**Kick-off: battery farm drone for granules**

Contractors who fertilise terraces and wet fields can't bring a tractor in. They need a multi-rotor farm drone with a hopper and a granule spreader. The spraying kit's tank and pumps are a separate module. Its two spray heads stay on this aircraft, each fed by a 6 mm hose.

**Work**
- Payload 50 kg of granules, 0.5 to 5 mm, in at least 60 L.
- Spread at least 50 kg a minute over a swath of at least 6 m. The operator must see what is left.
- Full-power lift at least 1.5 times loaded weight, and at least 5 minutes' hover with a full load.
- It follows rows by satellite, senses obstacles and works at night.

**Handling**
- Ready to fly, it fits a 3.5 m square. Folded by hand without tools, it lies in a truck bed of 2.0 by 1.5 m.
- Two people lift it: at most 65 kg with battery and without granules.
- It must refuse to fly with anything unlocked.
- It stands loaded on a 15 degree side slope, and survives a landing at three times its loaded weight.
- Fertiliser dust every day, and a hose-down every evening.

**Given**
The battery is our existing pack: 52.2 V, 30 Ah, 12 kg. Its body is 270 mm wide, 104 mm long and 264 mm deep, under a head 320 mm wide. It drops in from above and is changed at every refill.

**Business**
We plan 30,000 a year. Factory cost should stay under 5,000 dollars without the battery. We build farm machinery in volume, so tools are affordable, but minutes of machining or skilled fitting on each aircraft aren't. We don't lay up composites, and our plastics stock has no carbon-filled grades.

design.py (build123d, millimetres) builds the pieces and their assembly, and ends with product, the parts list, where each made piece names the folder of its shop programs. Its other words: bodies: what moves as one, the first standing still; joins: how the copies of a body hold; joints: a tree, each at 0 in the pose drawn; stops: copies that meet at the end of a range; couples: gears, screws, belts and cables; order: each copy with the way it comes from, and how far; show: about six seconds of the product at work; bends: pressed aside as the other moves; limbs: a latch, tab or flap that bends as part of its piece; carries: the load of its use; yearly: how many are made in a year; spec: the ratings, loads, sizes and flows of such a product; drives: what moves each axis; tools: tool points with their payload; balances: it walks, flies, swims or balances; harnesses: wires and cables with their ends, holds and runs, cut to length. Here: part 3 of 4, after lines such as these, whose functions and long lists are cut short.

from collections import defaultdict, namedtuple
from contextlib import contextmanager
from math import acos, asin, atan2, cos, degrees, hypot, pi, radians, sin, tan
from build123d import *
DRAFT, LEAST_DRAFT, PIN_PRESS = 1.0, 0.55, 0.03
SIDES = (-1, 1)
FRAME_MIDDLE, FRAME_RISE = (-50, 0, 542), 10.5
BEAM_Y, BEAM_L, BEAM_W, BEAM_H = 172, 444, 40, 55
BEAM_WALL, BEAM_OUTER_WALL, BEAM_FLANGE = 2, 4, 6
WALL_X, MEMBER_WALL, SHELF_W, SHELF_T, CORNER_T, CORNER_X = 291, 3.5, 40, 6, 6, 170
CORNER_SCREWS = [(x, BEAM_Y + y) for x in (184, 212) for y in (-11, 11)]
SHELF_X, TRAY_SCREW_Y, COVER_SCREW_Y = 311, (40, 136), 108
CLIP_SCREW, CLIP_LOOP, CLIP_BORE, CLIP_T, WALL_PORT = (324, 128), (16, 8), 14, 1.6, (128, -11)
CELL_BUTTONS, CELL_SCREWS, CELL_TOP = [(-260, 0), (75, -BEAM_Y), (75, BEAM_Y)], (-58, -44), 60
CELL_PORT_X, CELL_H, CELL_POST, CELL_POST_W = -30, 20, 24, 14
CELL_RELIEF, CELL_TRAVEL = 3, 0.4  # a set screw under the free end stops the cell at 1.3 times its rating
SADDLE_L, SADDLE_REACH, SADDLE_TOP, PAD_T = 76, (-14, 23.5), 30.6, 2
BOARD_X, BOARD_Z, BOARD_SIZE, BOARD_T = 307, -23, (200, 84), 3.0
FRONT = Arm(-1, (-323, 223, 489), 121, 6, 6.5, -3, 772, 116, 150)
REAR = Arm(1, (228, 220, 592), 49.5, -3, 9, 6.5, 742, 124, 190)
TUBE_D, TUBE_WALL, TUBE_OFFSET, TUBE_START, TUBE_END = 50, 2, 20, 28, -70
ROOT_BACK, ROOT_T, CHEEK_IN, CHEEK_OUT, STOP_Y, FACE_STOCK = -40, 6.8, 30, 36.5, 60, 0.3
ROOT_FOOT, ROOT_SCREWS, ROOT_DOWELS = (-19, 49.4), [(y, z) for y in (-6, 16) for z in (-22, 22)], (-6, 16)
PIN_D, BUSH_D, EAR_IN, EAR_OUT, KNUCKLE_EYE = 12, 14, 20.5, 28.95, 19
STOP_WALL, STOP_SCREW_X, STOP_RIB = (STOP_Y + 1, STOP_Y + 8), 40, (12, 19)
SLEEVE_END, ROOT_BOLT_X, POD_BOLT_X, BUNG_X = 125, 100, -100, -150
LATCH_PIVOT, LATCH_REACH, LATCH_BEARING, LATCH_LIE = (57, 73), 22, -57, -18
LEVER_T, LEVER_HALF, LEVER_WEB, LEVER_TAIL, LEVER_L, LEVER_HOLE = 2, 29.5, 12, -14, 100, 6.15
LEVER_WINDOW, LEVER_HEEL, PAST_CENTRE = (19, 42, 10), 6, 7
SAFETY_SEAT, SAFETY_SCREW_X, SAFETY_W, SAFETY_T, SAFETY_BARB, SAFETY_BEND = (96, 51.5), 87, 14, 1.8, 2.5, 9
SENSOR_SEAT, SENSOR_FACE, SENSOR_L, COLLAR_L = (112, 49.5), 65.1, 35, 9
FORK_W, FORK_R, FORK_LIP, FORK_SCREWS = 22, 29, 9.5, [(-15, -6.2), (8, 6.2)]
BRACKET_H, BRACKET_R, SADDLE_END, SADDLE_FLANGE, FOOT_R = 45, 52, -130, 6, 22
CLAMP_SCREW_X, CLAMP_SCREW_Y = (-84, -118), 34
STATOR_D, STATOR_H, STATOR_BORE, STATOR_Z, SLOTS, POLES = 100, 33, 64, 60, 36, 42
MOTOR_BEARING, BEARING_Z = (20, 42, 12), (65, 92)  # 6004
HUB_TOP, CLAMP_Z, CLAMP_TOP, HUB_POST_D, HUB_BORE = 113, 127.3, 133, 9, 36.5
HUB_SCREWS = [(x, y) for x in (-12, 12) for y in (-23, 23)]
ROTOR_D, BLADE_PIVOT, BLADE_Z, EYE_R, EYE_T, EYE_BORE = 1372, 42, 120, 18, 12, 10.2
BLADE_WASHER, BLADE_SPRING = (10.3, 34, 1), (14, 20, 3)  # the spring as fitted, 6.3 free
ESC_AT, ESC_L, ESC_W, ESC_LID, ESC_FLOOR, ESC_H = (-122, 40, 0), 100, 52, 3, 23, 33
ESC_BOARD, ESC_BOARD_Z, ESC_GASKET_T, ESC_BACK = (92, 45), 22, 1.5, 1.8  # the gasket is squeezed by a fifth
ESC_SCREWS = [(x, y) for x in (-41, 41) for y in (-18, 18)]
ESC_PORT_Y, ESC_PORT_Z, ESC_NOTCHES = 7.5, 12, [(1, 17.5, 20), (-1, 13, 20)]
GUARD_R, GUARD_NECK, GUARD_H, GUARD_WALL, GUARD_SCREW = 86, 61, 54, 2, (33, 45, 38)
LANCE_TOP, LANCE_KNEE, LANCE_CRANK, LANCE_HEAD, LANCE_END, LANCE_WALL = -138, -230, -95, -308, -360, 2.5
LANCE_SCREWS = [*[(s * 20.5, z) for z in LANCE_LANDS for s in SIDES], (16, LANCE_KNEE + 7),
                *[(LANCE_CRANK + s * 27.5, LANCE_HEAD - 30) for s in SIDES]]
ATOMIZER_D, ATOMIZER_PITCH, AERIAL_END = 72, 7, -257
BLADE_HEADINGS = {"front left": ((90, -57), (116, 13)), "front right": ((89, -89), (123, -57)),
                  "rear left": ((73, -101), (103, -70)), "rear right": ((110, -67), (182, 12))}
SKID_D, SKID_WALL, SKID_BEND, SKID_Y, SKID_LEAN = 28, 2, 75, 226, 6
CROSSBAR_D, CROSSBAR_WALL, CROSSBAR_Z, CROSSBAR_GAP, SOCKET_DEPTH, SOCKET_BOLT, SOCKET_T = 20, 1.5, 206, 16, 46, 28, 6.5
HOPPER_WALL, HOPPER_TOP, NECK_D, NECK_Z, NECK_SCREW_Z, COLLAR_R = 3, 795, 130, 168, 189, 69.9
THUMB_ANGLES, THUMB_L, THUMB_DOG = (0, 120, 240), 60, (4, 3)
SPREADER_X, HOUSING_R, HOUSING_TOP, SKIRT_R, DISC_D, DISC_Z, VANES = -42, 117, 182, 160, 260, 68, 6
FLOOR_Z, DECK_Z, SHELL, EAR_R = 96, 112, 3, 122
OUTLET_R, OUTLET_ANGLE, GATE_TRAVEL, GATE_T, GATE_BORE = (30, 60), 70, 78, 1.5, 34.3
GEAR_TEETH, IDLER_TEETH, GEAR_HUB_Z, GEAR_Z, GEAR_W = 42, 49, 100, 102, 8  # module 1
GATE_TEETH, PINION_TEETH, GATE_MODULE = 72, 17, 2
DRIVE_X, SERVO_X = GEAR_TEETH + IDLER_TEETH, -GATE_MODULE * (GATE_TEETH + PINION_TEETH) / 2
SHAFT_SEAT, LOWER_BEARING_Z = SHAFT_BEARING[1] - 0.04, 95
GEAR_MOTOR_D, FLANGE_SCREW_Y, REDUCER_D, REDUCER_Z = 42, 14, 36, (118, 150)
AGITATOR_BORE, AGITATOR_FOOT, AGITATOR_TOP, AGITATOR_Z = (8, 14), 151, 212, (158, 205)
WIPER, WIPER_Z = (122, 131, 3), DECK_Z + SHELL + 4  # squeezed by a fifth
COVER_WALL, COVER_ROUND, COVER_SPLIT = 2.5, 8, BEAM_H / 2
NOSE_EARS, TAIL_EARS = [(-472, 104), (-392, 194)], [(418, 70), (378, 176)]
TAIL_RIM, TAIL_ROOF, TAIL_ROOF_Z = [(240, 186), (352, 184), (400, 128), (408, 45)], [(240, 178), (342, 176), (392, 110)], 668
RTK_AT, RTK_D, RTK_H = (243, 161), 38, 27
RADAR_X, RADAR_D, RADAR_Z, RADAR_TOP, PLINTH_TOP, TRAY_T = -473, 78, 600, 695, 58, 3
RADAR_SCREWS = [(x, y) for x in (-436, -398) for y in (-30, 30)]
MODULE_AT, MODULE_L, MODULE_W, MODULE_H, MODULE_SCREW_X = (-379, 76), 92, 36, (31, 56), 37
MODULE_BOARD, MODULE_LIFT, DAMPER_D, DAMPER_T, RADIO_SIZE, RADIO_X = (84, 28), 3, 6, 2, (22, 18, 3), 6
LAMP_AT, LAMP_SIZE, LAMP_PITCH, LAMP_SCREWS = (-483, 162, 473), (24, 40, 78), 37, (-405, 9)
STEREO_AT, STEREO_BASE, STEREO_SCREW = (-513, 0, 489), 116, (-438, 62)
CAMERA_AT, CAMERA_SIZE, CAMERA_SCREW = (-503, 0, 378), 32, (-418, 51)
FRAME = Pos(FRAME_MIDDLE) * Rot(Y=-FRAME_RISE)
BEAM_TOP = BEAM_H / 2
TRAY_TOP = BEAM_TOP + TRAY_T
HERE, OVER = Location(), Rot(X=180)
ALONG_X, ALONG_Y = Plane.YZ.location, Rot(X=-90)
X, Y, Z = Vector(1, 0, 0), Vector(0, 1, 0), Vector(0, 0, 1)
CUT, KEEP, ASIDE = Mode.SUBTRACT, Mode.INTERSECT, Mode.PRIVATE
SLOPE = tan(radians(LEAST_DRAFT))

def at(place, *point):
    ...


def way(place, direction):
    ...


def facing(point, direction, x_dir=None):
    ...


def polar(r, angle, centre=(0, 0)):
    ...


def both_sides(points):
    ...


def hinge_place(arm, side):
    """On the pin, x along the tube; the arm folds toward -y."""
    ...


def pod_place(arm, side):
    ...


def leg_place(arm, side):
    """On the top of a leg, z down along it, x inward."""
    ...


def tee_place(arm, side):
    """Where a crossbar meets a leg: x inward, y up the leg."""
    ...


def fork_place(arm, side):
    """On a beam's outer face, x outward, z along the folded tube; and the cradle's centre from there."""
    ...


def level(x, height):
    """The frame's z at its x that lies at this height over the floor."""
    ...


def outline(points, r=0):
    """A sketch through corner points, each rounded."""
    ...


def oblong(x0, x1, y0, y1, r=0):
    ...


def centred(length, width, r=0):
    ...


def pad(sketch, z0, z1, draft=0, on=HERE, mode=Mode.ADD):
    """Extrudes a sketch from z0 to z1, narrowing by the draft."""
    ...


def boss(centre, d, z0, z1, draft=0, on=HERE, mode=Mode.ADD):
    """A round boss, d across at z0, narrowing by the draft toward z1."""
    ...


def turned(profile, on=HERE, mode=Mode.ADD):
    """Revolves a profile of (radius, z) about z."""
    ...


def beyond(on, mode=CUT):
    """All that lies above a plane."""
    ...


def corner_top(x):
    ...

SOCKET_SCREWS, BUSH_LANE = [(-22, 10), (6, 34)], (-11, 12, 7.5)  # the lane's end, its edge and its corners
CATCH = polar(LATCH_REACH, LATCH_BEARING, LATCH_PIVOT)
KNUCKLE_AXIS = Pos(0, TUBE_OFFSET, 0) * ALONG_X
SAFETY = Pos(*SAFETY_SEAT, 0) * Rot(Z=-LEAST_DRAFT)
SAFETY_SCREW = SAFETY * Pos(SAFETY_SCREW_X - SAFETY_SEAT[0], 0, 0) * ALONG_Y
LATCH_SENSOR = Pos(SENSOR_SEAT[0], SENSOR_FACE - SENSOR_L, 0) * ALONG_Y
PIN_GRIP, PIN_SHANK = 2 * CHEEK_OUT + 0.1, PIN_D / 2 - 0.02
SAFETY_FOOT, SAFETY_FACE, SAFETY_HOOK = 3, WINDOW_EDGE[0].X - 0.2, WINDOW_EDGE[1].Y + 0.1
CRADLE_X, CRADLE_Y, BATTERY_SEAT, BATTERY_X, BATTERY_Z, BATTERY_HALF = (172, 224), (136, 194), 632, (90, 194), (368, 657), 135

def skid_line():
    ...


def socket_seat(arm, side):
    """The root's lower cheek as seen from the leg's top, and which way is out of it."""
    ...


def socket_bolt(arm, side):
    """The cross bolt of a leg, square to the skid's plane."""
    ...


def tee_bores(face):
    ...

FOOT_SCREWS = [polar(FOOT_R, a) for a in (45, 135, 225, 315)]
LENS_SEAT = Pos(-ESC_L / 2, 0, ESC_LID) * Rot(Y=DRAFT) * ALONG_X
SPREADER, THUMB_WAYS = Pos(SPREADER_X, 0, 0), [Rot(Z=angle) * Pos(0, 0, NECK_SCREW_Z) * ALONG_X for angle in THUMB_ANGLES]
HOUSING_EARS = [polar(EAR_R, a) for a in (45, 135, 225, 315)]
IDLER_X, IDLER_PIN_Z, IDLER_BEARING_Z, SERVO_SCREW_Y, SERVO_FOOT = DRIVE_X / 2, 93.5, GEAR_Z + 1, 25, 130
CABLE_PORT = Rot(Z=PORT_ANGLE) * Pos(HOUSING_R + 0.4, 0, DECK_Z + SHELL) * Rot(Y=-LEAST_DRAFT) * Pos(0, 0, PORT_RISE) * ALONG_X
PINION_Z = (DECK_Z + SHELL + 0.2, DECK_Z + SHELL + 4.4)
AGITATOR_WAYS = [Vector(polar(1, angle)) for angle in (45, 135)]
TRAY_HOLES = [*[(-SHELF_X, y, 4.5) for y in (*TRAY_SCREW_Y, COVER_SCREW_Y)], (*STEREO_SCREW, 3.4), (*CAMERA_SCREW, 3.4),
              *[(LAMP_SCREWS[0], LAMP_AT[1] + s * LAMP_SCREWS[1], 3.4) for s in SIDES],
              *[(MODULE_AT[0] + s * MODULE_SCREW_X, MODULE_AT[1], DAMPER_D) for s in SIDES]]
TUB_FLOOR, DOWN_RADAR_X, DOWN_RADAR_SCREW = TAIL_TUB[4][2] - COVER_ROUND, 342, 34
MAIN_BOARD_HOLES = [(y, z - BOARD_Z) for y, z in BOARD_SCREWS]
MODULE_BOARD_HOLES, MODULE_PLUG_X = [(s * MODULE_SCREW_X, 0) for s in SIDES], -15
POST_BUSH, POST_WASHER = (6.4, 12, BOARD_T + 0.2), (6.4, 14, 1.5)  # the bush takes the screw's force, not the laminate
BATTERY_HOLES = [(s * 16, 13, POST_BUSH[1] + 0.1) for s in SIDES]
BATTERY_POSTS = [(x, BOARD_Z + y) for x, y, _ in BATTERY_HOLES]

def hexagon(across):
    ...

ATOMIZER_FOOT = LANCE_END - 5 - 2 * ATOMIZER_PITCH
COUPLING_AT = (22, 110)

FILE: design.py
def make_cable_clip():
    x, z = CLIP_LOOP
    with BuildPart() as clip:
        pad(oblong(-6, x, -6, 6, 1), 0, CLIP_T)
        boss((x, -z), CLIP_BORE + 4, -6, 6, on=ALONG_Y)
        boss((x, -z), CLIP_BORE, -7, 7, on=ALONG_Y, mode=CUT)
        boss((0, 0), 4.3, 0, CLIP_T, mode=CUT)
    return clip.part


def make_load_cell():
    end = CELL_POST_W / 2
    with BuildPart() as cell:
        pad(outline([(-66, 0), (-36, 0), (-36, CELL_RELIEF), (end, CELL_RELIEF), (end, CELL_H), (-66, CELL_H)]), -12, 12, on=Rot(X=90))
        pad(oblong(-28, -8, 6, 17, 5), -13, 13, on=Rot(X=90), mode=CUT)
        pad(centred(CELL_POST_W, CELL_POST_W, 2), CELL_H, CELL_POST)
        boss((0, 0), 6, CELL_POST - 10, CELL_POST, mode=CUT)
        for x in CELL_SCREWS:
            boss((x, 0), 5.5, 0, CELL_H, mode=CUT)
    return cell.part


def make_snap_bushing():
    with BuildPart() as bushing:
        turned([(5.5, 1.5), (8.5, 1.5, 0.8), (8.5, 0), (6.95, 0), (6.95, -BEAM_FLANGE - 0.1), (7.4, -BEAM_FLANGE - 0.1), (6.4, -8.5), (5.5, -8.5)])
    return bushing.part


# Two power blades a pole and the data tongue between them, and the pins that lead them in
CONTACT_X, CONTACT_Y, CONTACT_Z, CONTACT_SIZE = 207, (-21, -12, 0, 12, 21), (600, 624), (12, 3)
GUIDE_PINS, GUIDE_PIN_D, GUIDE_PIN_TOP, BATTERY_RIBS = both_sides([(CONTACT_X, 33)]), 6, 638, ((99, 106.5), (165.5, 173))


def make_battery():
    (x0, x1), (z0, z1) = BATTERY_X, BATTERY_Z
    middle = at(FRAME, sum(CRADLE_X) / 2, 0, level(sum(CRADLE_X) / 2, BATTERY_SEAT)).X
    catch = at(FRAME, 196, 0, corner_top(196))
    with BuildPart() as battery:
        pad(outline(both_sides([(x0, BATTERY_HALF), (x1 - 10, BATTERY_HALF), (x1, BATTERY_HALF - 16)]), 5), z0, BATTERY_SEAT)
        pad(oblong(x0, x1, -160, 160, 10), BATTERY_SEAT, z1 - 8)
        pad(oblong(x1 - 10, x1 + 23, -42, 42, 5), CONTACT_Z[0] + 0.3, z1 - 8)
        for s in SIDES:
            pad(oblong(x0 + 4, x1 - 4, s * 84, s * 156, 8), z1 - 8, z1, 15)
            pad(oblong(middle - 22, middle + 22, s * 140, s * 152, 4), BATTERY_SEAT, BATTERY_SEAT - 4, 10)
            barb = [(s * (BATTERY_HALF - 1), 0), (s * (CRADLE_Y[0] + 2.5), 0), (s * (BATTERY_HALF - 1), -10)]
            pad(outline(barb), -12, 12, on=Pos(catch) * Rot(Y=-FRAME_RISE - LEAST_DRAFT) * Pos(0, 0, -0.1) * ALONG_X)  # spring catch
            for near, far in BATTERY_RIBS:  # they run down both ends of the cradle
                rib = [(near, -BATTERY_SEAT), (far, -BATTERY_SEAT), (far, -z0 - 25), (far - 3, -z0 - 5), (near + 3, -z0 - 5), (near, -z0 - 25)]
                pad(outline(rib), s * (BATTERY_HALF - 1), s * (BATTERY_HALF + 10), on=ALONG_Y)
            for z in range(z0 + 25, 520, 14):  # cooling slots
                pad(oblong(x1 - 2, x1 + 1, s * 20, s * 100), z, z + 6, mode=CUT)
        pad(oblong(middle - 12, middle + 12, -90, 90), z1 - 8, z1 - 1)  # handle
        pad(oblong(x0 + 14, x1 - 14, -66, 66, 8), z1 - 30, z1 - 8, mode=CUT)
        boss((x0 + 24, -120), 16, z1, z1 + 1)  # power button
        for y in CONTACT_Y:  # sprung contacts behind a funnel
            pad(centred(CONTACT_SIZE[0] + 1, CONTACT_SIZE[1]), CONTACT_Z[0], CONTACT_Z[1] + 2, on=Pos(CONTACT_X, y, 0), mode=CUT)
            pad(centred(CONTACT_SIZE[0] + 4, CONTACT_SIZE[1] + 3), CONTACT_Z[0], CONTACT_Z[0] + 3, 30, Pos(CONTACT_X, y, 0), CUT)
        for centre in GUIDE_PINS:
            boss(centre, GUIDE_PIN_D + 0.3, CONTACT_Z[0], GUIDE_PIN_TOP + 2, mode=CUT)
            boss(centre, GUIDE_PIN_D + 5, CONTACT_Z[0], CONTACT_Z[0] + 5, 30, mode=CUT)
    return battery.part


def make_battery_connector():
    back = WALL_X - MEMBER_WALL
    with BuildPart() as connector:
        pad(oblong(256, back, -40, 40), -26, 20)
        beyond(FRAME.inverse() * Pos(0, 0, CONTACT_Z[0]))
        for y in CONTACT_Y:
            upright = FRAME.inverse() * Pos(CONTACT_X, y, 0)
            pad(centred(*CONTACT_SIZE), CONTACT_Z[0] - 1, CONTACT_Z[1] - 3, on=upright)
            pad(centred(*CONTACT_SIZE), CONTACT_Z[1] - 3, CONTACT_Z[1], 18, upright)
        for s, centre in zip(SIDES, GUIDE_PINS):
            boss(centre, GUIDE_PIN_D, CONTACT_Z[0] - 1, GUIDE_PIN_TOP - 8, on=FRAME.inverse())
            boss(centre, GUIDE_PIN_D, GUIDE_PIN_TOP - 8, GUIDE_PIN_TOP, 14, FRAME.inverse())
            boss((s * 32, -10), 4, back - 10, back, on=ALONG_X, mode=CUT)
        for centre in BATTERY_POSTS:
            boss(centre, 15, back, BOARD_X, on=ALONG_X)
            boss(centre, 6, BOARD_X - 10, BOARD_X, on=ALONG_X, mode=CUT)
    return connector.part


def make_radar_base():
    with BuildPart() as base:
        upright = FRAME.inverse() * Pos(RADAR_X, 0, 0)
        turned([(0, 500), (52, 500), (RADAR_D / 2 + 1.5, RADAR_Z), (0, RADAR_Z)], upright)
        add(boss((0, 0), 102, 500, RADAR_Z, on=upright, mode=ASIDE) - beyond(Pos(0, 0, PLINTH_TOP + 5), ASIDE))  # rim
        for s in SIDES:
            pad(centred(11, 28, 2), 2, -2, 15, upright * Rot(Z=180 + 30 * s) * Pos(44.5, 0, 565) * Rot(Y=-6.5) * ALONG_X, CUT)
        beyond(Pos(0, 0, PLINTH_TOP), KEEP)
        for centre in RADAR_SCREWS:
            boss(centre, 4, PLINTH_TOP, PLINTH_TOP + 10, mode=CUT)
    return base.part


def make_radar_drum():
    with BuildPart() as drum:
        turned([(0, RADAR_Z), (RADAR_D / 2 + 0.5, RADAR_Z), (RADAR_D / 2 - 0.5, RADAR_TOP, 5), (0, RADAR_TOP)])
    return drum.part


def tray_foot(origin, x0, x1, y0, y1, screws):
    """A sensor's foot under the nose tray, with its tapped holes."""
    on = Pos(origin).inverse() * FRAME
    pad(oblong(x0, x1, y0, y1, 2), BEAM_TOP - 8, BEAM_TOP, on=on)
    for centre in screws:
        boss(centre, 3, BEAM_TOP - 8, BEAM_TOP, on=on, mode=CUT)


def make_lamp():
    deep, wide, high = LAMP_SIZE
    with BuildPart() as lamp:
        pad(centred(wide, high, 9), deep / 2, -deep / 2, 2, ALONG_X)
        pad(centred(wide - 10, high - 12, 7), -deep / 2, 2 - deep / 2, 20, ALONG_X, CUT)
        for s in SIDES:
            turned([(0, 3), (4, 3), (5, 7), (10, 2), (10, 0), (0, 0)], Pos(-deep / 2, 0, s * LAMP_PITCH / 2) * ALONG_X, CUT)
        pad(centred(wide + 2, high + 2) - centred(wide - 2.4, high - 2.4, 8), -3, -2.4, on=ALONG_X, mode=CUT)  # seam of the bezel
        y = LAMP_AT[1]
        tray_foot(LAMP_AT, -428, LAMP_SCREWS[0] + 5, y - 14, y + 14, [(LAMP_SCREWS[0], y + s * LAMP_SCREWS[1]) for s in SIDES])
    return lamp.part


def make_stereo_bar():
    with BuildPart() as bar:
        pad(outline([(-70, -13), (70, -13), (70, 10), (40, 14), (-40, 14), (-70, 10)], 9), -6, 9, on=ALONG_X)
        for s in SIDES:
            turned([(0, -8), (6, -8), (8, -10), (11, -10), (11, -6), (0, -6)], Pos(0, s * STEREO_BASE / 2, -1) * ALONG_X)
            pad(centred(15, 10, 4.9), -6, -3, 10, Pos(0, s * 28, 0) * ALONG_X, CUT)
            boss((s * 28, 0), 7, -3, -5.2, 15, ALONG_X)  # screw head
            pad(hexagon(2.5), -5.2, -3.6, on=Pos(0, s * 28, 0) * ALONG_X, mode=CUT)
            boss((s * 28, 4), 13, 9, 17, on=ALONG_X)  # damper
            x, y = STEREO_SCREW
            tray_foot(STEREO_AT, -462, x + 6, s * (y - 5), s * (y + 5), [(x, s * y)])
    return bar.part


def make_camera_mount():
    half = CAMERA_SIZE / 2 + 1
    x, y = CAMERA_SCREW
    with BuildPart() as mount:
        pad(outline([(6, 26), (30, 26), (36, 70), (44, 112), (22, 110), (22, 94), (0, 92), (-2, 70)], 1.5), -21, 21, on=Rot(X=90))
        pad(oblong(-4, 28, -half - 5, half + 24, 3), 25, 31)
        for y0, y1 in ((half, half + 24), (-half - 5, -half)):
            pad(outline([(-16, 17, 15), (17, 17, 15), (27, -26), (-3, -26), (-16, -10, 10)]), y0, y1, on=ALONG_Y)
        pad(oblong(-20, 60, 20.5, 22), 69.7, 70.3, mode=CUT)  # seams of the neck and of the motor's cover
        pad(oblong(-20, 60, -22, -20.5), 69.7, 70.3, mode=CUT)
        pad(oblong(-20, 40, half + 12, half + 12.6), 30.5, 32, mode=CUT)
        boss((0, 0), 8.1, -half - 3, half + 10, on=ALONG_Y, mode=CUT)
        tray_foot(CAMERA_AT, x - 12, x + 5, -y - 4, y + 4, [(x, -y), (x, y)])
    return mount.part


def make_camera():
    half = CAMERA_SIZE / 2
    with BuildPart() as camera:
        Box(CAMERA_SIZE, CAMERA_SIZE, CAMERA_SIZE)
        fillet(camera.edges(), 4)
        boss((0, 0), 8, -half - 3.9, half + 10.9, on=ALONG_Y)
        pad(centred(23, 23, 4), -half, 1 - half, 30, ALONG_X, CUT)
        boss((0, 0), 18, 1 - half, 3.5 - half, 45, ALONG_X, CUT)
        boss((0, 0), 9, 3.5 - half, 2.5 - half, 50, ALONG_X)
    return camera.part


def make_rtk_antenna():
    with BuildPart() as antenna:
        turned([(0, -9), (6, -9), (6, 0), (RTK_D / 2 + 3, 0), (RTK_D / 2 + 2.5, 5), (RTK_D / 2, 6), (RTK_D / 2 - 1, RTK_H, 2), (0, RTK_H)])
    return antenna.part


def make_panel_nut(d, key):
    with BuildPart() as nut:
        pad(hexagon(key), 0, 4)
        boss((0, 0), d, 0, 4, mode=CUT)
    return nut.part


def make_down_radar():
    with BuildPart() as radar:
        pad(centred(60, 90, 8), 0, -16, 6)
        for s in SIDES:
            boss((0, s * DOWN_RADAR_SCREW), 3, -8, 0, mode=CUT)
    return radar.part


def make_radio_module():
    with BuildPart() as module:
        pad(centred(*RADIO_SIZE[:2], 0.5), 0, RADIO_SIZE[2])
    return module.part


def make_module_damper():
    with BuildPart() as damper:
        turned([(2, -TRAY_T), (DAMPER_D / 2, -TRAY_T), (DAMPER_D / 2, 0), (4.5, 0), (4.5, DAMPER_T + 0.3), (2, DAMPER_T + 0.3)])
    return damper.part


MODULE_SHOULDER = MODULE_LIFT + TRAY_T + DAMPER_T


def make_module_screw():
    end = -MODULE_SHOULDER
    with BuildPart() as screw:
        turned([(0, 3), (3.5, 3, 0.3), (3.5, 0), (2, 0), (2, end), (1.5, end), (1.5, end - 6.6), (1.1, end - 7), (0, end - 7)])
        pad(hexagon(2.5), 1.2, 3, mode=CUT)
    return screw.part


def make_post_cap():
    """Pushed over the head of a battery post's screw, it covers the washer too."""
    with BuildPart() as cap:
        turned([(0, 9), (6.5, 9, 1), (6.5, 3.5), (9, 3, 1), (9, 0.1), (7.2, 0.1), (7.2, 2), (5.1, 2), (4.85, 3), (4.85, 7.8), (0, 7.8)])
    return cap.part


def make_thermal_pad(length, width):
    with BuildPart() as sheet:
        pad(centred(length, width, 1), 0, 1.25)  # squeezed by a fifth
    return sheet.part


# ---------------------------------------------------------------- where each copy goes, in the order of assembly

PLACES, BODIES, STEPS = defaultdict(list), defaultdict(list, frame=[]), [[]]
JOINS, JOINTS, STOPS, BENDS, DRIVES, COUPLES, LIMBS = [], [], [], [], [], [], []
ARMS = {f"{end} {hand}": (arm, side) for end, arm in (("front", FRONT), ("rear", REAR)) for hand, side in (("left", -1), ("right", 1))}
NAMED = {}


def copy(piece, place, body="frame"):
    PLACES[piece].append(place)
    BODIES[body].append(f"{piece}-{len(PLACES[piece])}")
    return BODIES[body][-1]


def fit(piece, place, body="frame", comes=Z, travel=60):
    """A copy, and the step that brings it in along one of its own directions."""
    name = copy(piece, place, body)
    STEPS[-1].append({"put": [name], "from": way(place, comes), "travel": travel})
    return name


def fit_all(piece, places, body="frame", travel=30):
    """Screws and the like: those that come from one direction go in at one step."""
    names = []
    for place in places:
        names.append(copy(piece, place, body))
        if len(names) > 1 and STEPS[-1][-1]["from"] == way(place, Z):
            STEPS[-1][-1]["put"].append(names[-1])
        else:
            STEPS[-1].append({"put": names[-1:], "from": way(place, Z), "travel": travel})
    return names


def fit_unit(parts, comes, travel):
    """The fixed and the moving part of a bought unit."""
    names = [copy(*part) for part in parts]
    STEPS[-1].append({"put": names, "from": comes, "travel": travel})
    return names


@contextmanager
def aside(name, comes, travel, then=None):
    """A group that is built first, and brought in along one direction or two."""
    STEPS.append([])
    yield
    steps, moves = STEPS.pop(), {"path": [comes * travel, then]} if then else {"from": comes, "travel": travel}
    STEPS[-1] += [{"group": name, "steps": steps}, {"put": ["@" + name], **moves}]


def hinge(name, on, place, moves=None, **more):
    JOINTS.append({"name": name, "type": "hinge", "on": on, "moves": moves or name, "at": place.position, "axis": way(place, Z), **more})


def through_bolt(screw, place, half, body="frame"):
    fit(screw, place * Pos(0, 0, half), body, travel=80)
    fit("Lock nut M5", place * OVER * Pos(0, 0, half), body, travel=15)


def wrapped(angle):
    return (angle + 180) % 360 - 180


def corner_screws(end, side, face, lift=0):
    """Centred in the beam's thread, the heads flat on the corner plate's draft."""
    middle, lean = BEAM_TOP - BEAM_FLANGE / 2, Rot(Y=-end * face * LEAST_DRAFT) * Rot(X=90 - 90 * face)
    return [FRAME * Pos(end * x, side * y, face * middle) * lean * Pos(0, 0, corner_top(x) - middle + lift) for x, y in CORNER_SCREWS]


def board_place(end):
    """A distribution board on its bosses, parts outward, y up the wall."""
    return FRAME * facing((end * BOARD_X, 0, BOARD_Z), X * end, Y * end)


def cell_place(k):
    return FRAME * Pos(*CELL_BUTTONS[k], BEAM_TOP + (k == 0) * (WALL_X + CELL_BUTTONS[0][0]) * SLOPE) * Rot(Y=-LEAST_DRAFT * (k == 0))


def build_frame():
    fit("Front member", FRAME)
    for side, hand in zip(SIDES, ("Left", "Right")):
        fit(f"{hand} beam", FRAME * Pos(0, side * BEAM_Y, 0), comes=X, travel=80)
    fit("Rear member", FRAME, comes=X, travel=80)
    for name, (arm, side) in ARMS.items():
        if arm is REAR:
            fit(f"{name[5:].title()} battery cradle", FRAME)
            fit_all("Screw M5x16", corner_screws(1, side, 1, 3.5))
        else:
            fit_all("Screw M5x12", corner_screws(-1, side, 1))
        fit_all("Screw M5x12", corner_screws(arm.end, side, -1))
        root, fork = hinge_place(arm, side), FRAME * fork_place(arm, side)[0]
        dowels = fit_all("Root dowel", [root * ALONG_X * Pos(y, 0, ROOT_BACK - 6) for y in ROOT_DOWELS])
        JOINS.extend([dowel, "Front member-1" if arm is FRONT else "Rear member-1", "press"] for dowel in dowels)
        NAMED[name, "root"] = fit("Arm root", root, comes=X)
        fit_all("Screw M6x14", [root * ALONG_X * Pos(y, z, ROOT_BACK + ROOT_T) for y, z in ROOT_SCREWS])
        NAMED[name, "stops"] = fit_all("Stop screw", [root * Pos(STOP_SCREW_X, STOP_Y + 8, s * sum(STOP_RIB) / 2) * ALONG_Y for s in SIDES])
        clip = fit(f"{name.split()[0].title()} arm fork", fork, comes=X)
        NAMED[name, "liner"] = fit("Fork liner", fork * Pos(*fork_place(arm, side)[1], 0), travel=30)
        JOINS.append([NAMED[name, "liner"], clip, "glue"])
        fit_all("Button screw M4x8", [fork * ALONG_X * Pos(y, z, 3.97) for y, z in FORK_SCREWS])
    for side, hand in zip(SIDES, ("Left", "Right")):
        JOINS.append([fit("Snap bushing", FRAME * Pos(CELL_PORT_X, side * BEAM_Y, BEAM_TOP), travel=20), f"{hand} beam-1", "snap"])
    for k, turn in enumerate((90, 0, 180)):
        stop = at(FRAME.inverse() * cell_place(k), 0, 0, CELL_RELIEF - CELL_TRAVEL)
        fit("Stop screw", FRAME * Pos(*CELL_BUTTONS[k], stop.Z), travel=20)
        fit("Load cell", cell_place(k))
        fit_all("Screw M5x25", [cell_place(k) * Pos(x, 0, CELL_H) for x in CELL_SCREWS])
        post = cell_place(k) * Rot(Z=turn)
        JOINS.append([fit("Hopper saddle", post), fit("Saddle pad", post * Pos(0, 0, SADDLE_TOP)), "glue"])
        fit("Button screw M6x10", post * Pos(0, 0, CELL_POST + 3))
    fit("Battery connector", FRAME, comes=-X)
    fit_all("Screw M4x10", [FRAME * ALONG_X * Pos(s * 32, -10, WALL_X) for s in SIDES])
    for end, board in zip(SIDES, ("Nose board", "Power board")):
        for side in SIDES:
            place = FRAME * facing((end * (WALL_X - MEMBER_WALL / 2), side * WALL_PORT[0], WALL_PORT[1]), X * end)
            NAMED["grommet", end, side] = fit("Wall grommet", place, travel=50)
            JOINS.append([NAMED["grommet", end, side], "Front member-1" if end < 0 else "Rear member-1", "snap"])
        fit(board, board_place(end))
        fit_all("Screw M3x8", [board_place(end) * Pos(x, y, BOARD_T) for x, y in MAIN_BOARD_HOLES])
    stack = (("Post bush", 0), ("Post washer", POST_BUSH[2]), ("Screw M6x12", POST_BUSH[2] + POST_WASHER[2]), ("Post cap", BOARD_T))
    bushes, _, screws, caps = (fit_all(piece, [board_place(1) * Pos(x, y, z) for x, y, _ in BATTERY_HOLES]) for piece, z in stack)
    JOINS.extend([*[[bush, "Power board-1", "solder"] for bush in bushes], *[[cap, screw, "press"] for cap, screw in zip(caps, screws)]])

def build_landing_gear():
    for side, hand in zip(SIDES, ("left", "right")):
        plane = Pos(0, side * SKID_Y, 0) * Rot(X=90 + side * SKID_LEAN)
        with aside(f"{hand} skid", -Z, 100):
            skid = fit("Skid", plane)
            for low, high in ((2, 3), (5, 4)):
                a, b = (Vector(skid_line()[k]) for k in (low, high))
                sleeve = copy("Skid sleeve", plane * facing(a + (b - a).normalized() * 67, b - a))
                STEPS[-1].append({"put": [sleeve], "along": skid})
                JOINS.append([sleeve, skid, "press"])
            for end, arm in (("Front", FRONT), ("Rear", REAR)):
                JOINS.append([fit(f"{end} {hand} leg socket", leg_place(arm, side), comes=-Z), skid, "clamp"])
                through_bolt("Screw M5x45", leg_place(arm, side) * socket_bolt(arm, side), SKID_D / 2 + 4.32 - (40 + SOCKET_BOLT) * SLOPE)
        for arm in (FRONT, REAR):
            seat, face = socket_seat(arm, side)
            fit_all("Screw M5x12", [leg_place(arm, side) * seat * Pos(x, y, face * SOCKET_T) * Rot(X=90 - 90 * face) for x, y in SOCKET_SCREWS], travel=14)
        JOINS.append([fit("Hose coupling", leg_place(REAR, side) * Pos(0, 0, COUPLING_AT[1]), comes=X, travel=30), skid, "snap"])
    for arm in (FRONT, REAR):
        right = tee_place(arm, 1)
        bar = facing((right.position.X, 0, CROSSBAR_Z), way(right, Z), Y) * Rot(Z=90)
        backs = {-1: fit("Tee back", tee_place(arm, -1), comes=-Z)}
        fit("Crossbar", bar, comes=-Z)
        backs[1] = fit("Tee back", right, comes=-Z)
        for k, side in enumerate(SIDES):
            cap = fit("Tee cap", tee_place(arm, side))
            *ears, middle = (tee_place(arm, side) * Pos(b.at) for b in tee_bores(1))
            fit_all("Screw M4x10", ears)
            fit("Screw M4x30", middle)
            JOINS.extend([half, f"Skid-{k + 1}", "clamp"] for half in (cap, backs[side]))


def esc_place(half):
    return half * Pos(ESC_AT) * ALONG_Y


def build_controller_back(half, body):
    place = esc_place(half)
    lid = fit("ESC lid", place, body)
    fit_all("Screw M5x20", [half * Pos(x, CLAMP_SCREW_Y, -SADDLE_FLANGE) * OVER for x in CLAMP_SCREW_X], body)
    JOINS.append([fit("ESC gasket", place * Pos(0, 0, ESC_BACK), body), lid, "glue"])


def build_speed_controller(name, half, body):
    """A module that is changed in the field: its leads are screwed and plugged on while it is held off its back."""
    place = esc_place(half)
    with aside(f"{name} controller", way(place, Z), 60):
        case = fit("ESC case", place, body)
        sheet = fit("Thermal pad", place * Pos(-8, 0, ESC_BOARD_Z), body, -Z)
        board = NAMED[name, "board"] = fit("ESC board", place * Pos(0, 0, ESC_BOARD_Z) * OVER, body)
        grommet = NAMED[name, "grommet"] = fit("ESC grommet", place, body, X, 20)
        lens = fit("ESC lens", place * LENS_SEAT, body, -Z, 20)
    NAMED[name, "shut"], *_ = fit_all("Screw M3x12", [place * Pos(x, y, ESC_FLOOR + 2.5) for x, y in ESC_SCREWS], body)
    JOINS.extend([[board, sheet, "glue"], *[[part, case, "glue"] for part in (sheet, grommet, lens)]])


def parked(name, deck):
    """A rotor's angle in its pod, and how far its first blade is folded; the second is folded as far the other way."""
    arm, side = ARMS[name]
    first, second = BLADE_HEADINGS[name][deck < 0]
    fold = wrapped(first - second + 180) / 2
    return first - fold - side * arm.heading, fold


def build_motor(name, half, turn, body, long):
    rotor, up, spun = f"{name} rotor", way(half, Z), half * Rot(Z=turn)
    with aside(f"{name} stator", up, 40):
        base = fit("Motor base", half, body)
        axle = NAMED[name, "axle"] = fit("Long axle" if long else "Short axle", half, body, -Z, 140)
        grommet = fit("Lead grommet", half * Rot(Z=90), body)
        stator = NAMED[name, "stator"] = fit("Stator", half, body)
    fit("Screw M5x60", half * Pos(*FOOT_SCREWS[0], BRACKET_H + 4), body, travel=110)
    fit_all("Screw M5x14", [half * Pos(x, y, BRACKET_H + 4) for x, y in FOOT_SCREWS[1:]], body, 70)
    with aside(f"{name} bell", up, 130):
        bell = fit("Rotor bell", spun, rotor)
        magnets = fit("Magnet ring", spun, rotor, -Z)
        for z in BEARING_Z:
            rings = fit_unit([("Motor bearing inner", half * Pos(0, 0, z), body), ("Motor bearing outer", half * Pos(0, 0, z), rotor)], up, 50)
            JOINS.append([rings[1], bell, "press"])
            if z == BEARING_Z[0]:
                fit("Outer spacer", half * Pos(0, 0, z + MOTOR_BEARING[2]), rotor)
                fit("Inner spacer", half * Pos(0, 0, z + MOTOR_BEARING[2]), body)
    fit("Axle nut", half * Pos(0, 0, BEARING_Z[1] + MOTOR_BEARING[2]), body, travel=80)
    JOINS.extend([[axle, base, "press"], [grommet, base, "glue"], [stator, base, "glue"], [magnets, bell, "glue"]])
    DRIVES.append({"joint": rotor, "by": [stator, magnets], "rated": 10, "peak": 18, "speed": 12000})  # capped at 2000 rpm


# A blade folds until its root meets a post of the clamp.
POST = Vector(HUB_SCREWS[-1]) - Vector(BLADE_PIVOT, 0)
BLADE_STOP = degrees(atan2(POST.Y, POST.X) - asin((EYE_R + HUB_POST_D / 2 + 0.05) / POST.length))


def build_propeller(name, place, deck, fold, hand):
    rotor, outward = f"{name} rotor", place * (HERE if deck > 0 else OVER)
    fit("Blade hub", outward, rotor, travel=80)
    face = BLADE_Z + EYE_T / 2
    for k, (turn, folded) in enumerate(((0, fold), (180, -fold))):
        pivot, blade = outward * Rot(Z=turn) * Pos(BLADE_PIVOT, 0, 0), f"{name} blade {k + 1}"
        root = place * Rot(Z=turn) * Pos(BLADE_PIVOT, 0, deck * BLADE_Z) * Rot(Z=folded)
        fit("Blade washer", pivot * Pos(0, 0, HUB_TOP), rotor)
        with aside(blade, way(root, Z * deck), 30):
            spar, skin = (fit(f"{piece} {'CCW' if hand > 0 else 'CW'}", root, blade) for piece in ("Spar", "Blade"))
        JOINS.append([skin, spar, "overmould"])
        washer = fit("Blade washer", pivot * Pos(0, 0, face), rotor)
        fit("Blade spring", pivot * Pos(0, 0, face + BLADE_WASHER[2]), rotor)
        hinge(blade, rotor, root, range=[-BLADE_STOP - folded, BLADE_STOP - folded], holds_by=[washer, skin])
    clamp = fit("Blade clamp", outward, rotor, travel=70)
    fit_all("Screw M4x35", [outward * Pos(x, y, CLAMP_TOP) for x, y in HUB_SCREWS], rotor, 40)
    fit_all("Blade bolt", [outward * Pos(s * BLADE_PIVOT, 0, CLAMP_TOP) for s in SIDES], rotor)
    if deck > 0:  # a lower hub opens downward and drains
        JOINS.append([fit("Hub cap", outward * Pos(0, 0, CLAMP_TOP), rotor, travel=30), clamp, "press"])


def build_lance(name, pod, body):
    spinner, head, axle = f"{name} atomizer", pod * Pos(LANCE_CRANK, 0, 0), NAMED[f"{name} lower", "axle"]
    back = NAMED[name, "lance"] = fit("Lance back", pod, body, -Y)
    motor = fit_unit([("Atomizer motor", head, body), ("Atomizer shaft", head, spinner)], way(pod, Y), 60)
    cap = fit("Lance cap", pod, body, Y)
    fit_all("Tapping screw 2.9x13", [pod * Pos(x, 4, z) * ALONG_Y for x, z in LANCE_SCREWS], body)
    for k in (1, 0):
        fit("Atomizer disc", head * Pos(0, 0, ATOMIZER_FOOT + k * ATOMIZER_PITCH), spinner, -Z, 30)
    fit("Wide washer M3", head * Pos(0, 0, ATOMIZER_FOOT) * OVER, spinner, travel=10)
    fit("Screw M3x8", head * Pos(0, 0, ATOMIZER_FOOT - 0.8) * OVER, spinner, travel=20)
    NAMED[name, "atomizer"] = motor[0]
    JOINS.extend([half, held, "clamp"] for half in (back, cap) for held in (axle, motor[0]))
    hinge(spinner, body, head * Pos(0, 0, LANCE_END))
    DRIVES.append({"joint": spinner, "by": motor, "rated": 0.05, "peak": 0.12, "speed": 84000})


def stowed(name, outward=False):
    """Latch open, and the blades laid back along the arm, or outward while the other arm swings past."""
    arm, side = ARMS[name]
    values = {f"{name} latch": LATCH_OPEN}
    for deck, tier in ((1, "upper"), (-1, "lower")):
        turn, fold = parked(name, deck)
        values[f"{name} {tier} rotor"] = wrapped(90 + 180 * outward + 22 * side * arm.end - turn)
        values |= {f"{name} {tier} blade 1": 86 - fold, f"{name} {tier} blade 2": fold - 86}
    return values


# The lever opens until its tail meets the root's stop wall.
LATCH_OPEN = degrees(atan2(LEVER_HEEL, -LEVER_TAIL) + asin((LATCH_PIVOT[1] - STOP_WALL[1] + 0.2) / hypot(LEVER_HEEL, LEVER_TAIL))) - LATCH_LIE


def clip_place(arm, side):
    """Under the shelf, beside an arm's root."""
    x, y = CLIP_SCREW
    return FRAME * Pos(arm.end * x, side * y, BEAM_TOP - SHELF_T + (x - WALL_X) * SLOPE) * Rot(Z=90 - 90 * arm.end) * Rot(Y=-LEAST_DRAFT) * OVER


def build_arm(name):
    (arm, side), body, root = ARMS[name], f"{name} arm", NAMED[name, "root"]
    place, pod = hinge_place(arm, side), pod_place(arm, side)
    tiers = [(1, f"{name} upper", pod), (-1, f"{name} lower", pod * OVER)]
    hand = name.split()[1]
    clear = stowed(f"rear {hand}", outward=True) | stowed(f"front {hand}") | ({f"front {hand} arm": FRONT.fold} if arm is REAR else {})
    hinge(body, "frame", place * OVER, range=[0, arm.fold], after=clear)
    arm_joint = JOINTS[-1]
    with aside(body, way(place, X), 120):
        knuckle = NAMED[name, "knuckle"] = fit("Knuckle", place, body)
        bushes = fit_all("Hinge bush", [place * turn * Pos(0, 0, EAR_OUT) for turn in (HERE, OVER)], body)
        catch = fit("Catch pin", place * Pos(*CATCH, -30), body, travel=70)
        tube = NAMED[name, "tube"] = fit(f"{name.capitalize()} tube", place * Pos(0, TUBE_OFFSET, 0), body, X, 120)
        through_bolt("Screw M5x65", place * Pos(ROOT_BOLT_X, TUBE_OFFSET, 0) * Rot(X=180 * (side == arm.end)), TUBE_D / 2 + 3.58, body)
        collar = fit("Sleeve collar", place * KNUCKLE_AXIS * Pos(0, 0, SLEEVE_END + COLLAR_L / 2), body, travel=arm.length - SLEEVE_END)
        NAMED[name, "sensor"] = fit("Latch sensor", place * LATCH_SENSOR, body)
        fit("Sensor nut", place * Pos(*SENSOR_SEAT, 0) * ALONG_Y * Rot(Z=30), body, travel=30)
        bung = NAMED[name, "bung"] = fit("Tube bung", pod * Pos(BUNG_X, 0, 0) * ALONG_X, body, travel=100)
        brackets = [fit("Motor bracket", half, body) for _, _, half in tiers]
        NAMED[name, "brackets"] = brackets
        through_bolt("Screw M5x70", pod * Pos(POD_BOLT_X, 0, 0), 31, body)
        for _, _, half in tiers:
            build_controller_back(half, body)
        for deck, tier, half in tiers:
            turn, fold = parked(name, deck)
            hinge(f"{tier} rotor", body, pod * Pos(0, 0, deck * BEARING_Z[1]))
            build_motor(tier, half, deck * turn, body, deck < 0)
            build_propeller(tier, pod * Rot(Z=turn), deck, fold, -deck * side * arm.end)
        if arm is REAR:
            build_lance(name, pod, body)
        else:
            NAMED[name, "aerial"] = fit("Aerial", pod, body, -Z)
            JOINS.append([NAMED[name, "aerial"], NAMED[f"{name} lower", "axle"], "snap"])
    upright = place * Rot(X=180 * (side == arm.end))
    fit("Hinge pin", upright * Pos(0, 0, PIN_GRIP / 2), travel=100)
    fit("Washer M8", upright * OVER * Pos(0, 0, PIN_GRIP / 2), travel=18)
    fit("Lock nut M8", upright * OVER * Pos(0, 0, PIN_GRIP / 2 + 1.6), travel=16)
    latch, pivot = f"{name} latch", place * Pos(*LATCH_PIVOT, 0)
    lever = fit("Latch lever", pivot * Rot(Z=LATCH_LIE), latch, Vector(polar(1, LATCH_BEARING - LATCH_LIE + 90 - PAST_CENTRE)))
    spring, _ = (fit("Wave washer M6", pivot * Pos(0, 0, z), comes=Y, travel=30) for z in (LEVER_HALF, -LEVER_HALF - 0.5))
    pivot, seat = pivot * Rot(X=180 * (side == arm.end)), Pos(0, 0, CHEEK_OUT + 0.03 - LATCH_PIVOT[0] * SLOPE)
    fit("Screw M6x80", pivot * seat, travel=90)
    NAMED[name, "hinged"] = fit("Lock nut M6", pivot * OVER * seat, travel=15)
    safety = fit("Safety catch", place * SAFETY, body, Y, 50)
    fit("Button screw M4x8", place * SAFETY_SCREW * Pos(0, 0, SAFETY_FOOT), body, travel=50)
    LIMBS.append({"name": f"{name} safety", "of": safety, "box": [[-1, SAFETY_FOOT + 2, -SAFETY_W], [12, 40, SAFETY_W]],
                  "at": at(place * SAFETY, SAFETY_FACE - SAFETY_T / 2, SAFETY_FOOT + 2, 0), "axis": way(place, Z), "range": [0, SAFETY_BEND]})
    NAMED[name, "clip"] = fit("Cable clip", clip_place(arm, side), comes=X)
    fit("Button screw M4x6", clip_place(arm, side) * Pos(0, 0, CLIP_T))
    for _, tier, half in tiers:
        build_speed_controller(tier, half, body)
    hinge(latch, "frame", place * Pos(*LATCH_PIVOT, 0), range=[0, LATCH_OPEN], holds_by=[spring, lever], after={f"{name} safety": SAFETY_BEND})
    arm_joint["holds_by"] = [lever, catch]  # the stop screws are set until the lever shuts with 30 N
    BENDS.append([NAMED[name, "liner"], tube])
    JOINS.extend([*[[bush, knuckle, "press"] for bush in bushes], [catch, knuckle, "press"], [bung, tube, "press"], [collar, tube, "press"]])
    JOINS.extend([[tube, knuckle, "glue"], [NAMED[name, "sensor"], knuckle, "glue"]])  # the sensor by threadlocker
    STOPS.extend([{"joint": body, "at": 0, "between": [knuckle, NAMED[name, "stops"][0]]},
                  {"joint": body, "at": arm.fold, "between": [tube, NAMED[name, "liner"]]},
                  {"joint": latch, "at": 0, "between": [lever, catch]}, {"joint": latch, "at": LATCH_OPEN, "between": [lever, root]}])


def module_place(side):
    return FRAME * Pos(MODULE_AT[0], side * MODULE_AT[1], TRAY_TOP + MODULE_LIFT)


def lamp_place(side):
    return Pos(LAMP_AT[0], side * LAMP_AT[1], LAMP_AT[2])


def build_module(place, piece):
    """The shoulder screws clamp the board in its case, and the whole floats between gasket and dampers."""
    JOINS.append([fit("Module gasket", place * Pos(0, 0, -MODULE_LIFT)), "Nose tray-1", "glue"])
    board = fit(piece, place)
    if piece == "Radio board":
        chip = fit("Radio module", place * Pos(RADIO_X, 0, 1.6))
        JOINS.extend([[chip, board, "solder"], [fit("Gap pad", place * Pos(RADIO_X, 0, 1.6 + RADIO_SIZE[2])), chip, "glue"]])
    fit("Module case", place)
    seats = [place * Pos(x, y, -MODULE_LIFT - TRAY_T) * OVER for x, y in MODULE_BOARD_HOLES]
    fit_all("Module damper", seats)
    fit_all("Module screw", [seat * Pos(0, 0, DAMPER_T) for seat in seats])


def build_nose():
    down = way(FRAME, -Z)
    with aside("nose", way(FRAME, -X), 120):
        fit("Nose tray", FRAME)
        for side in SIDES:
            fit("Lamp", lamp_place(side), comes=-X + down)
        fit("Stereo bar", Pos(STEREO_AT), comes=-X + down)
        camera = fit_unit([("Camera mount", Pos(CAMERA_AT)), ("Camera", Pos(CAMERA_AT), "camera")], down, 60)
        fit_all("Screw M3x8", [FRAME * Pos(x, s * y, TRAY_TOP) for s in SIDES for x, y, _ in TRAY_HOLES[3:7]])
        fit_unit([("Radar base", FRAME), ("Radar drum", Pos(RADAR_X, 0, 0))], Z, 40)
        fit_all("Screw M4x10", [FRAME * Pos(x, y, PLINTH_TOP - TRAY_T) * OVER for x, y in RADAR_SCREWS], travel=45)
        for side, board in zip(SIDES, ("Radio board", "Flight board")):
            build_module(module_place(side), board)
    fit_all("Button screw M4x8", [FRAME * Pos(-SHELF_X, s * y, TRAY_TOP) for s in SIDES for y in TRAY_SCREW_Y])
    hinge("camera", "frame", Pos(CAMERA_AT) * Rot(X=90), range=[-15, 90])
    DRIVES.append({"joint": "camera", "by": camera, "rated": 0.03, "peak": 0.08, "speed": 90})


def rtk_place(side):
    return Pos(RTK_AT[0], side * RTK_AT[1], TAIL_ROOF_Z)


DOWN_RADAR = FRAME * Pos(DOWN_RADAR_X, 0, TUB_FLOOR)


def build_covers():
    for name, (arm, side) in ARMS.items():
        x, y, z = GUARD_SCREW
        for half in (pod_place(arm, side), pod_place(arm, side) * OVER):
            fit("Pod guard", half, f"{name} arm", Y, 100)
            fit_all("Button screw M4x8", [half * Pos(x, y + GUARD_WALL, f * z) * ALONG_Y for f in SIDES], f"{name} arm", 45)
    upright = way(FRAME.inverse(), Z)
    STEPS[-1].append({"put": [copy("Nose cover", FRAME)], "path": [way(FRAME, Z * 18), Z * 200]})
    fit_all("Screw M4x10", [FRAME * Pos(-SHELF_X, s * COVER_SCREW_Y, TRAY_TOP + COVER_WALL) for s in SIDES], travel=80)
    fit("Chin cover", FRAME, comes=-upright, travel=150)
    with aside("tail cover", way(FRAME, Z), 80):
        fit("Tail cover", FRAME)
        fit_all("RTK antenna", [rtk_place(s) for s in SIDES])
        fit_all("Antenna nut", [rtk_place(s) * Pos(0, 0, -COVER_WALL) * OVER for s in SIDES], travel=12)
    fit_all("Button screw M4x8", [FRAME * Pos(SHELF_X, s * COVER_SCREW_Y, BEAM_TOP + COVER_WALL) for s in SIDES], travel=70)
    with aside("tail tub", way(FRAME, -Z), 28, way(FRAME, X * 130)):
        fit("Tail tub", FRAME)
        fit("Down radar", DOWN_RADAR, comes=-Z)
        fit_all("Screw M3x8", [DOWN_RADAR * Pos(0, s * DOWN_RADAR_SCREW, COVER_WALL) for s in SIDES])
    fit_all("Tapping screw 2.9x9.5", [FRAME * Pos(x, y, COVER_SPLIT - COVER_WALL) * OVER for x, y in both_sides(NOSE_EARS + TAIL_EARS)], travel=150)


def build_spreader():
    here, deck = SPREADER, DECK_Z + SHELL
    motor_at, servo_at, idler_at = (here * Pos(x, 0, 0) for x in (DRIVE_X, SERVO_X, IDLER_X))

    def bearing(z, comes):
        fit_unit([("Shaft bearing inner", here * Pos(0, 0, z), "disc"), ("Shaft bearing outer", here * Pos(0, 0, z))], comes, 60)

    fit("Hopper", HERE, travel=700)
    with aside("spreader", -Z, 48):
        fit("Spreader base", here)
        bearing(LOWER_BEARING_Z, Z)
        fit("Idler pin", idler_at * Pos(0, 0, IDLER_PIN_Z))
        wheel = fit("Drive gear", here, "disc")
        fit("Spreader shaft", here, "disc", travel=80)
        with aside("idler", Z, 30):
            idler, seat = fit("Idler gear", idler_at, "idler"), idler_at * Pos(0, 0, IDLER_BEARING_Z)
            rings = fit_unit([("Idler bearing inner", seat), ("Idler bearing outer", seat, "idler")], Z, 20)
        bearing(DECK_Z, Z)
        with aside("spreader deck", Z, 70):
            fit("Spreader deck", here)
            motor = fit_unit([("Spreader motor", motor_at), ("Spreader motor shaft", motor_at * Rot(Z=180 / GEAR_TEETH), "spreader motor")], Z, 40)
            fit_all("Button screw M3x8", [motor_at * Pos(0, s * FLANGE_SCREW_Y, DECK_Z) * OVER for s in SIDES])
            pinion = fit("Drive gear", motor_at * Rot(Z=180 / GEAR_TEETH), "spreader motor", -Z)
            fit("Wide washer M4", motor_at * Pos(0, 0, GEAR_HUB_Z) * OVER, "spreader motor", travel=15)
            fit("Button screw M4x8", motor_at * Pos(0, 0, GEAR_HUB_Z - 1) * OVER, "spreader motor", travel=20)
            fit("Gate", here * Pos(0, 0, deck + 0.05), "gate")
            case, _, carrier = fit_unit([("Agitator gearbox", here), ("Agitator gearbox input", here, "disc"), ("Agitator gearbox output", here, "agitator")], Z, 30)
            fit_all("Button screw M3x12", [here * Pos(0, s * FLANGE_SCREW_Y, DECK_Z) * OVER for s in SIDES])
        with aside("gate servo", Z, 40):
            servo = fit_unit([("Gate servo", servo_at), ("Gate servo shaft", servo_at, "gate servo")], Z, 40)
            fit("Gate pinion", servo_at, "gate servo", -Z)
            fit("Wide washer M3", servo_at * Pos(0, 0, PINION_Z[0]) * OVER, "gate servo", travel=15)
            fit("Button screw M3x8", servo_at * Pos(0, 0, PINION_Z[0] - 0.8) * OVER, "gate servo", travel=20)
        fit_all("Tapping screw 2.9x9.5", [servo_at * Pos(0, s * SERVO_SCREW_Y, SERVO_FOOT + 2.5) for s in SIDES])
        post = fit("Agitator post", here, "agitator", travel=30)
        rods = fit_all("Agitator rod", [here * facing(Z * z - along * 40, along) for z, along in zip(AGITATOR_Z, AGITATOR_WAYS)], "agitator", 46)
        with aside("spreader housing", Z, 110):
            housing = fit("Spreader housing", here)
            JOINS.append([fit("Gate wiper", here * Pos(0, 0, WIPER_Z) * OVER), housing, "glue"])
            fit("Spreader socket", here * CABLE_PORT)
            fit("Socket nut", here * CABLE_PORT * Pos(0, 0, -3.85) * OVER, travel=25)
            JOINS.extend([insert, housing, "press"] for insert in fit_all("Threaded insert", [here * p * Pos(0, 0, COLLAR_R) for p in THUMB_WAYS]))
        fit_all("Tapping screw 3.5x16", [here * Pos(x, y, deck + SHELL) for x, y in HOUSING_EARS])
        fit("Spreader disc", here, "disc", -Z)
        fit("Washer M8", here * Pos(0, 0, DISC_Z) * OVER, "disc", travel=20)
        fit("Lock nut M8", here * Pos(0, 0, DISC_Z - 1.6) * OVER, "disc", travel=20)
    fit_all("Thumb screw", [here * p * Pos(0, 0, NECK_D / 2 - THUMB_DOG[1] + THUMB_L) for p in THUMB_WAYS], travel=20)
    fit("Hopper lid", Pos(0, 0, 0.07))
    fit("Battery", HERE, travel=320)
    JOINS.extend([*[["Hopper-1", f"Saddle pad-{k}", "rests"] for k in (1, 2, 3)], ["Hopper lid-1", "Hopper-1", "snap"],
                  *[["Battery-1", f"{hand} battery cradle-1", "snap"] for hand in ("Left", "Right")],
                  ["Shaft bearing outer-1", "Spreader base-1", "press"], ["Shaft bearing outer-2", "Spreader deck-1", "press"],
                  [rings[1], idler, "press"], *[[rod, post, "press"] for rod in rods]])
    for name, place in (("disc", here), ("idler", idler_at), ("spreader motor", motor_at), ("gate servo", servo_at)):
        hinge(name, "frame", place * Pos(0, 0, GEAR_Z))
    # The bought gearbox's wheels aren't drawn; they turn the agitator at a sixteenth of the disc's speed.
    hinge("agitator", "frame", here * Pos(0, 0, REDUCER_Z[1]), holds_by=[case, carrier])
    hinge("gate", "frame", here * Pos(0, 0, deck), range=[0, GATE_TRAVEL])
    COUPLES.extend([{"follows": "idler", "drive": "disc", "ratio": -GEAR_TEETH / IDLER_TEETH, "between": ["Idler gear-1", wheel]},
                    {"follows": "spreader motor", "drive": "idler", "ratio": -IDLER_TEETH / GEAR_TEETH, "between": [pinion, "Idler gear-1"]},
                    {"follows": "gate servo", "drive": "gate", "ratio": -GATE_TEETH / PINION_TEETH, "between": ["Gate pinion-1", "Gate-1"]}])
    # The open gate passes 1.1 kg/s, which takes 2.45 N m to throw at 1300 rpm.
    DRIVES.extend([{"joint": "disc", "by": motor, "rated": 3, "peak": 4.5, "speed": 7800},
                   {"joint": "gate", "by": servo, "rated": 4, "peak": 10, "speed": 70}])


def build_drone():
    build_frame()
    build_landing_gear()
    for name in ARMS:
        build_arm(name)
    build_nose()
    build_covers()
    build_spreader()


build_drone()


# ---------------------------------------------------------------- wiring
# VBAT, 52.2 V, 270 A in loaded hover, 616 A for seconds: battery (switch, fuse and cut-off inside) > battery connector > power board.
#   Power board > rear arm harnesses > four speed controllers (34 A each, 77 A for seconds; each limits its own current and heat, and its rotor to 2000 rpm).
#   Power board > 2 A fuses > rear arm harnesses > atomizers; > 15 A fuse > spreader lead and socket > disc motor (10 A).
#   Power board > both beam harnesses, on ring lugs (68 A each, 154 A for seconds) > nose board > front arm harnesses > four speed controllers.
#   Each speed controller > its motor's three leads (41 A). The motors have neither brake nor encoder.
# 12 V, each rail from a fused converter of its own, and each sensor and lamp behind a fuse of its own:
#   nose board: 1 A > flight module, which the lamps' rail backs up through a diode; 1 A > radio module; 3 A > lamps and camera (2.2 A);
#   3 A > radar, stereo bar and load cells (2.6 A). Power board: 3 A > tail radar, antennas and gate servo (2.2 A).
# The flight module commands each speed controller by a PWM line. The motor CAN (250 kbit/s) backs these up, and reads the controllers
#   and the battery's charge and heat. Sensors, atomizers and spreader have a second CAN. The battery's button cuts all drives.
# Each latch sensor is read by its arm's upper speed controller. Camera and stereo bar reach the radio module by coax.

HARNESSES, THREADED, SUPPLY = [], {"fitted_in_place": True}, [(1, "VBAT", "red"), (2, "GND", "black")]
ROTOR_AMPS, PHASE_AMPS, DISC_AMPS = 34, 41, 10
COLOURS = {"FEED": "red", "GND": "black", "RETURN": "black", "CANH": "yellow", "CANL": "green", "TX": "white", "RX": "blue", "LAMP": "grey",
           "VOLTS": "brown", "PWM": "orange", "LATCHED": "violet"}


def colour_of(net):
    return next(colour for word, colour in COLOURS.items() if word in net)


def harness(name, after, ends, runs, holds=None, wires=(), cables=()):
    HARNESSES.append({"name": name.capitalize(), "after": after, "ends": ends, "holds": holds or {}, "runs": runs, "wires": wires, "cables": cables})


def port(copy_, place, point, out, by="lead", **more):
    return {"on": copy_, "by": by, "at": at(place, *point), "out": way(place, out), **more}


def hold(place, point, along, **by):
    return {**by, "at": at(place, *point), "along": way(place, along)}


def via(place, *points):
    return [at(place, *p) for p in points]


def socket(end, number):
    return {"board": "Nose board-1" if end < 0 else "Power board-1", "ref": f"J{number}", "keyed": "label"}


def thin_wires(nets, start, finish, pins=None, amps=0.5):
    """The first two are the supply."""
    return [[net, f"{start}.{k + 1}", f"{finish}.{pins[k] if pins else k + 1}", f"AWG26 silicone {colour_of(net)}", amps if k < 2 else 0.05]
            for k, net in enumerate(nets)]


def sensor_cable(start, finish, nets, first=1, amps=0.4):
    cores = [[net, str(first + k), str(k + 1), colour_of(net), amps if k < 2 else 0.05] for k, net in enumerate(nets)]
    return {"kind": f"{len(nets)}x0.14 flex cable", "d": 3.4, "from": start, "to": finish, "cores": cores}


def command_cable(start, finish, nets, first=1):
    """A twisted CAN pair and PWM lines in one screen."""
    return sensor_cable(start, finish, nets, first, 0.05) | {"kind": f"{len(nets)}x0.14 screened flex cable", "d": 2.8}


def wire_motor(tier, half):
    ends = {"esc": {"board": NAMED[tier, "board"], "ref": "J2", "by": "ring M4", "out": way(half, X)},
            "motor": port(NAMED[tier, "stator"], half, (0, 42, STATOR_Z - 4), -Z, row=way(half, X), pitch=6)}
    wires = [[phase, f"esc.{k}", f"motor.{k}", f"4 mm2 silicone {colour}", PHASE_AMPS]
             for k, phase, colour in zip((1, 2, 3), "UVW", ("black", "grey", "brown"))]
    run = ["esc", 145, *via(half, (-72, ESC_AT[1] + ESC_PORT_Z, ESC_PORT_Y), (-40, 54, 6), (-10, 46, 16), (0, 42, 40)), "motor"]
    harness(f"{tier} motor", f"@{tier} stator", ends, [{"via": run, "cover": "sleeve"}], wires=wires)
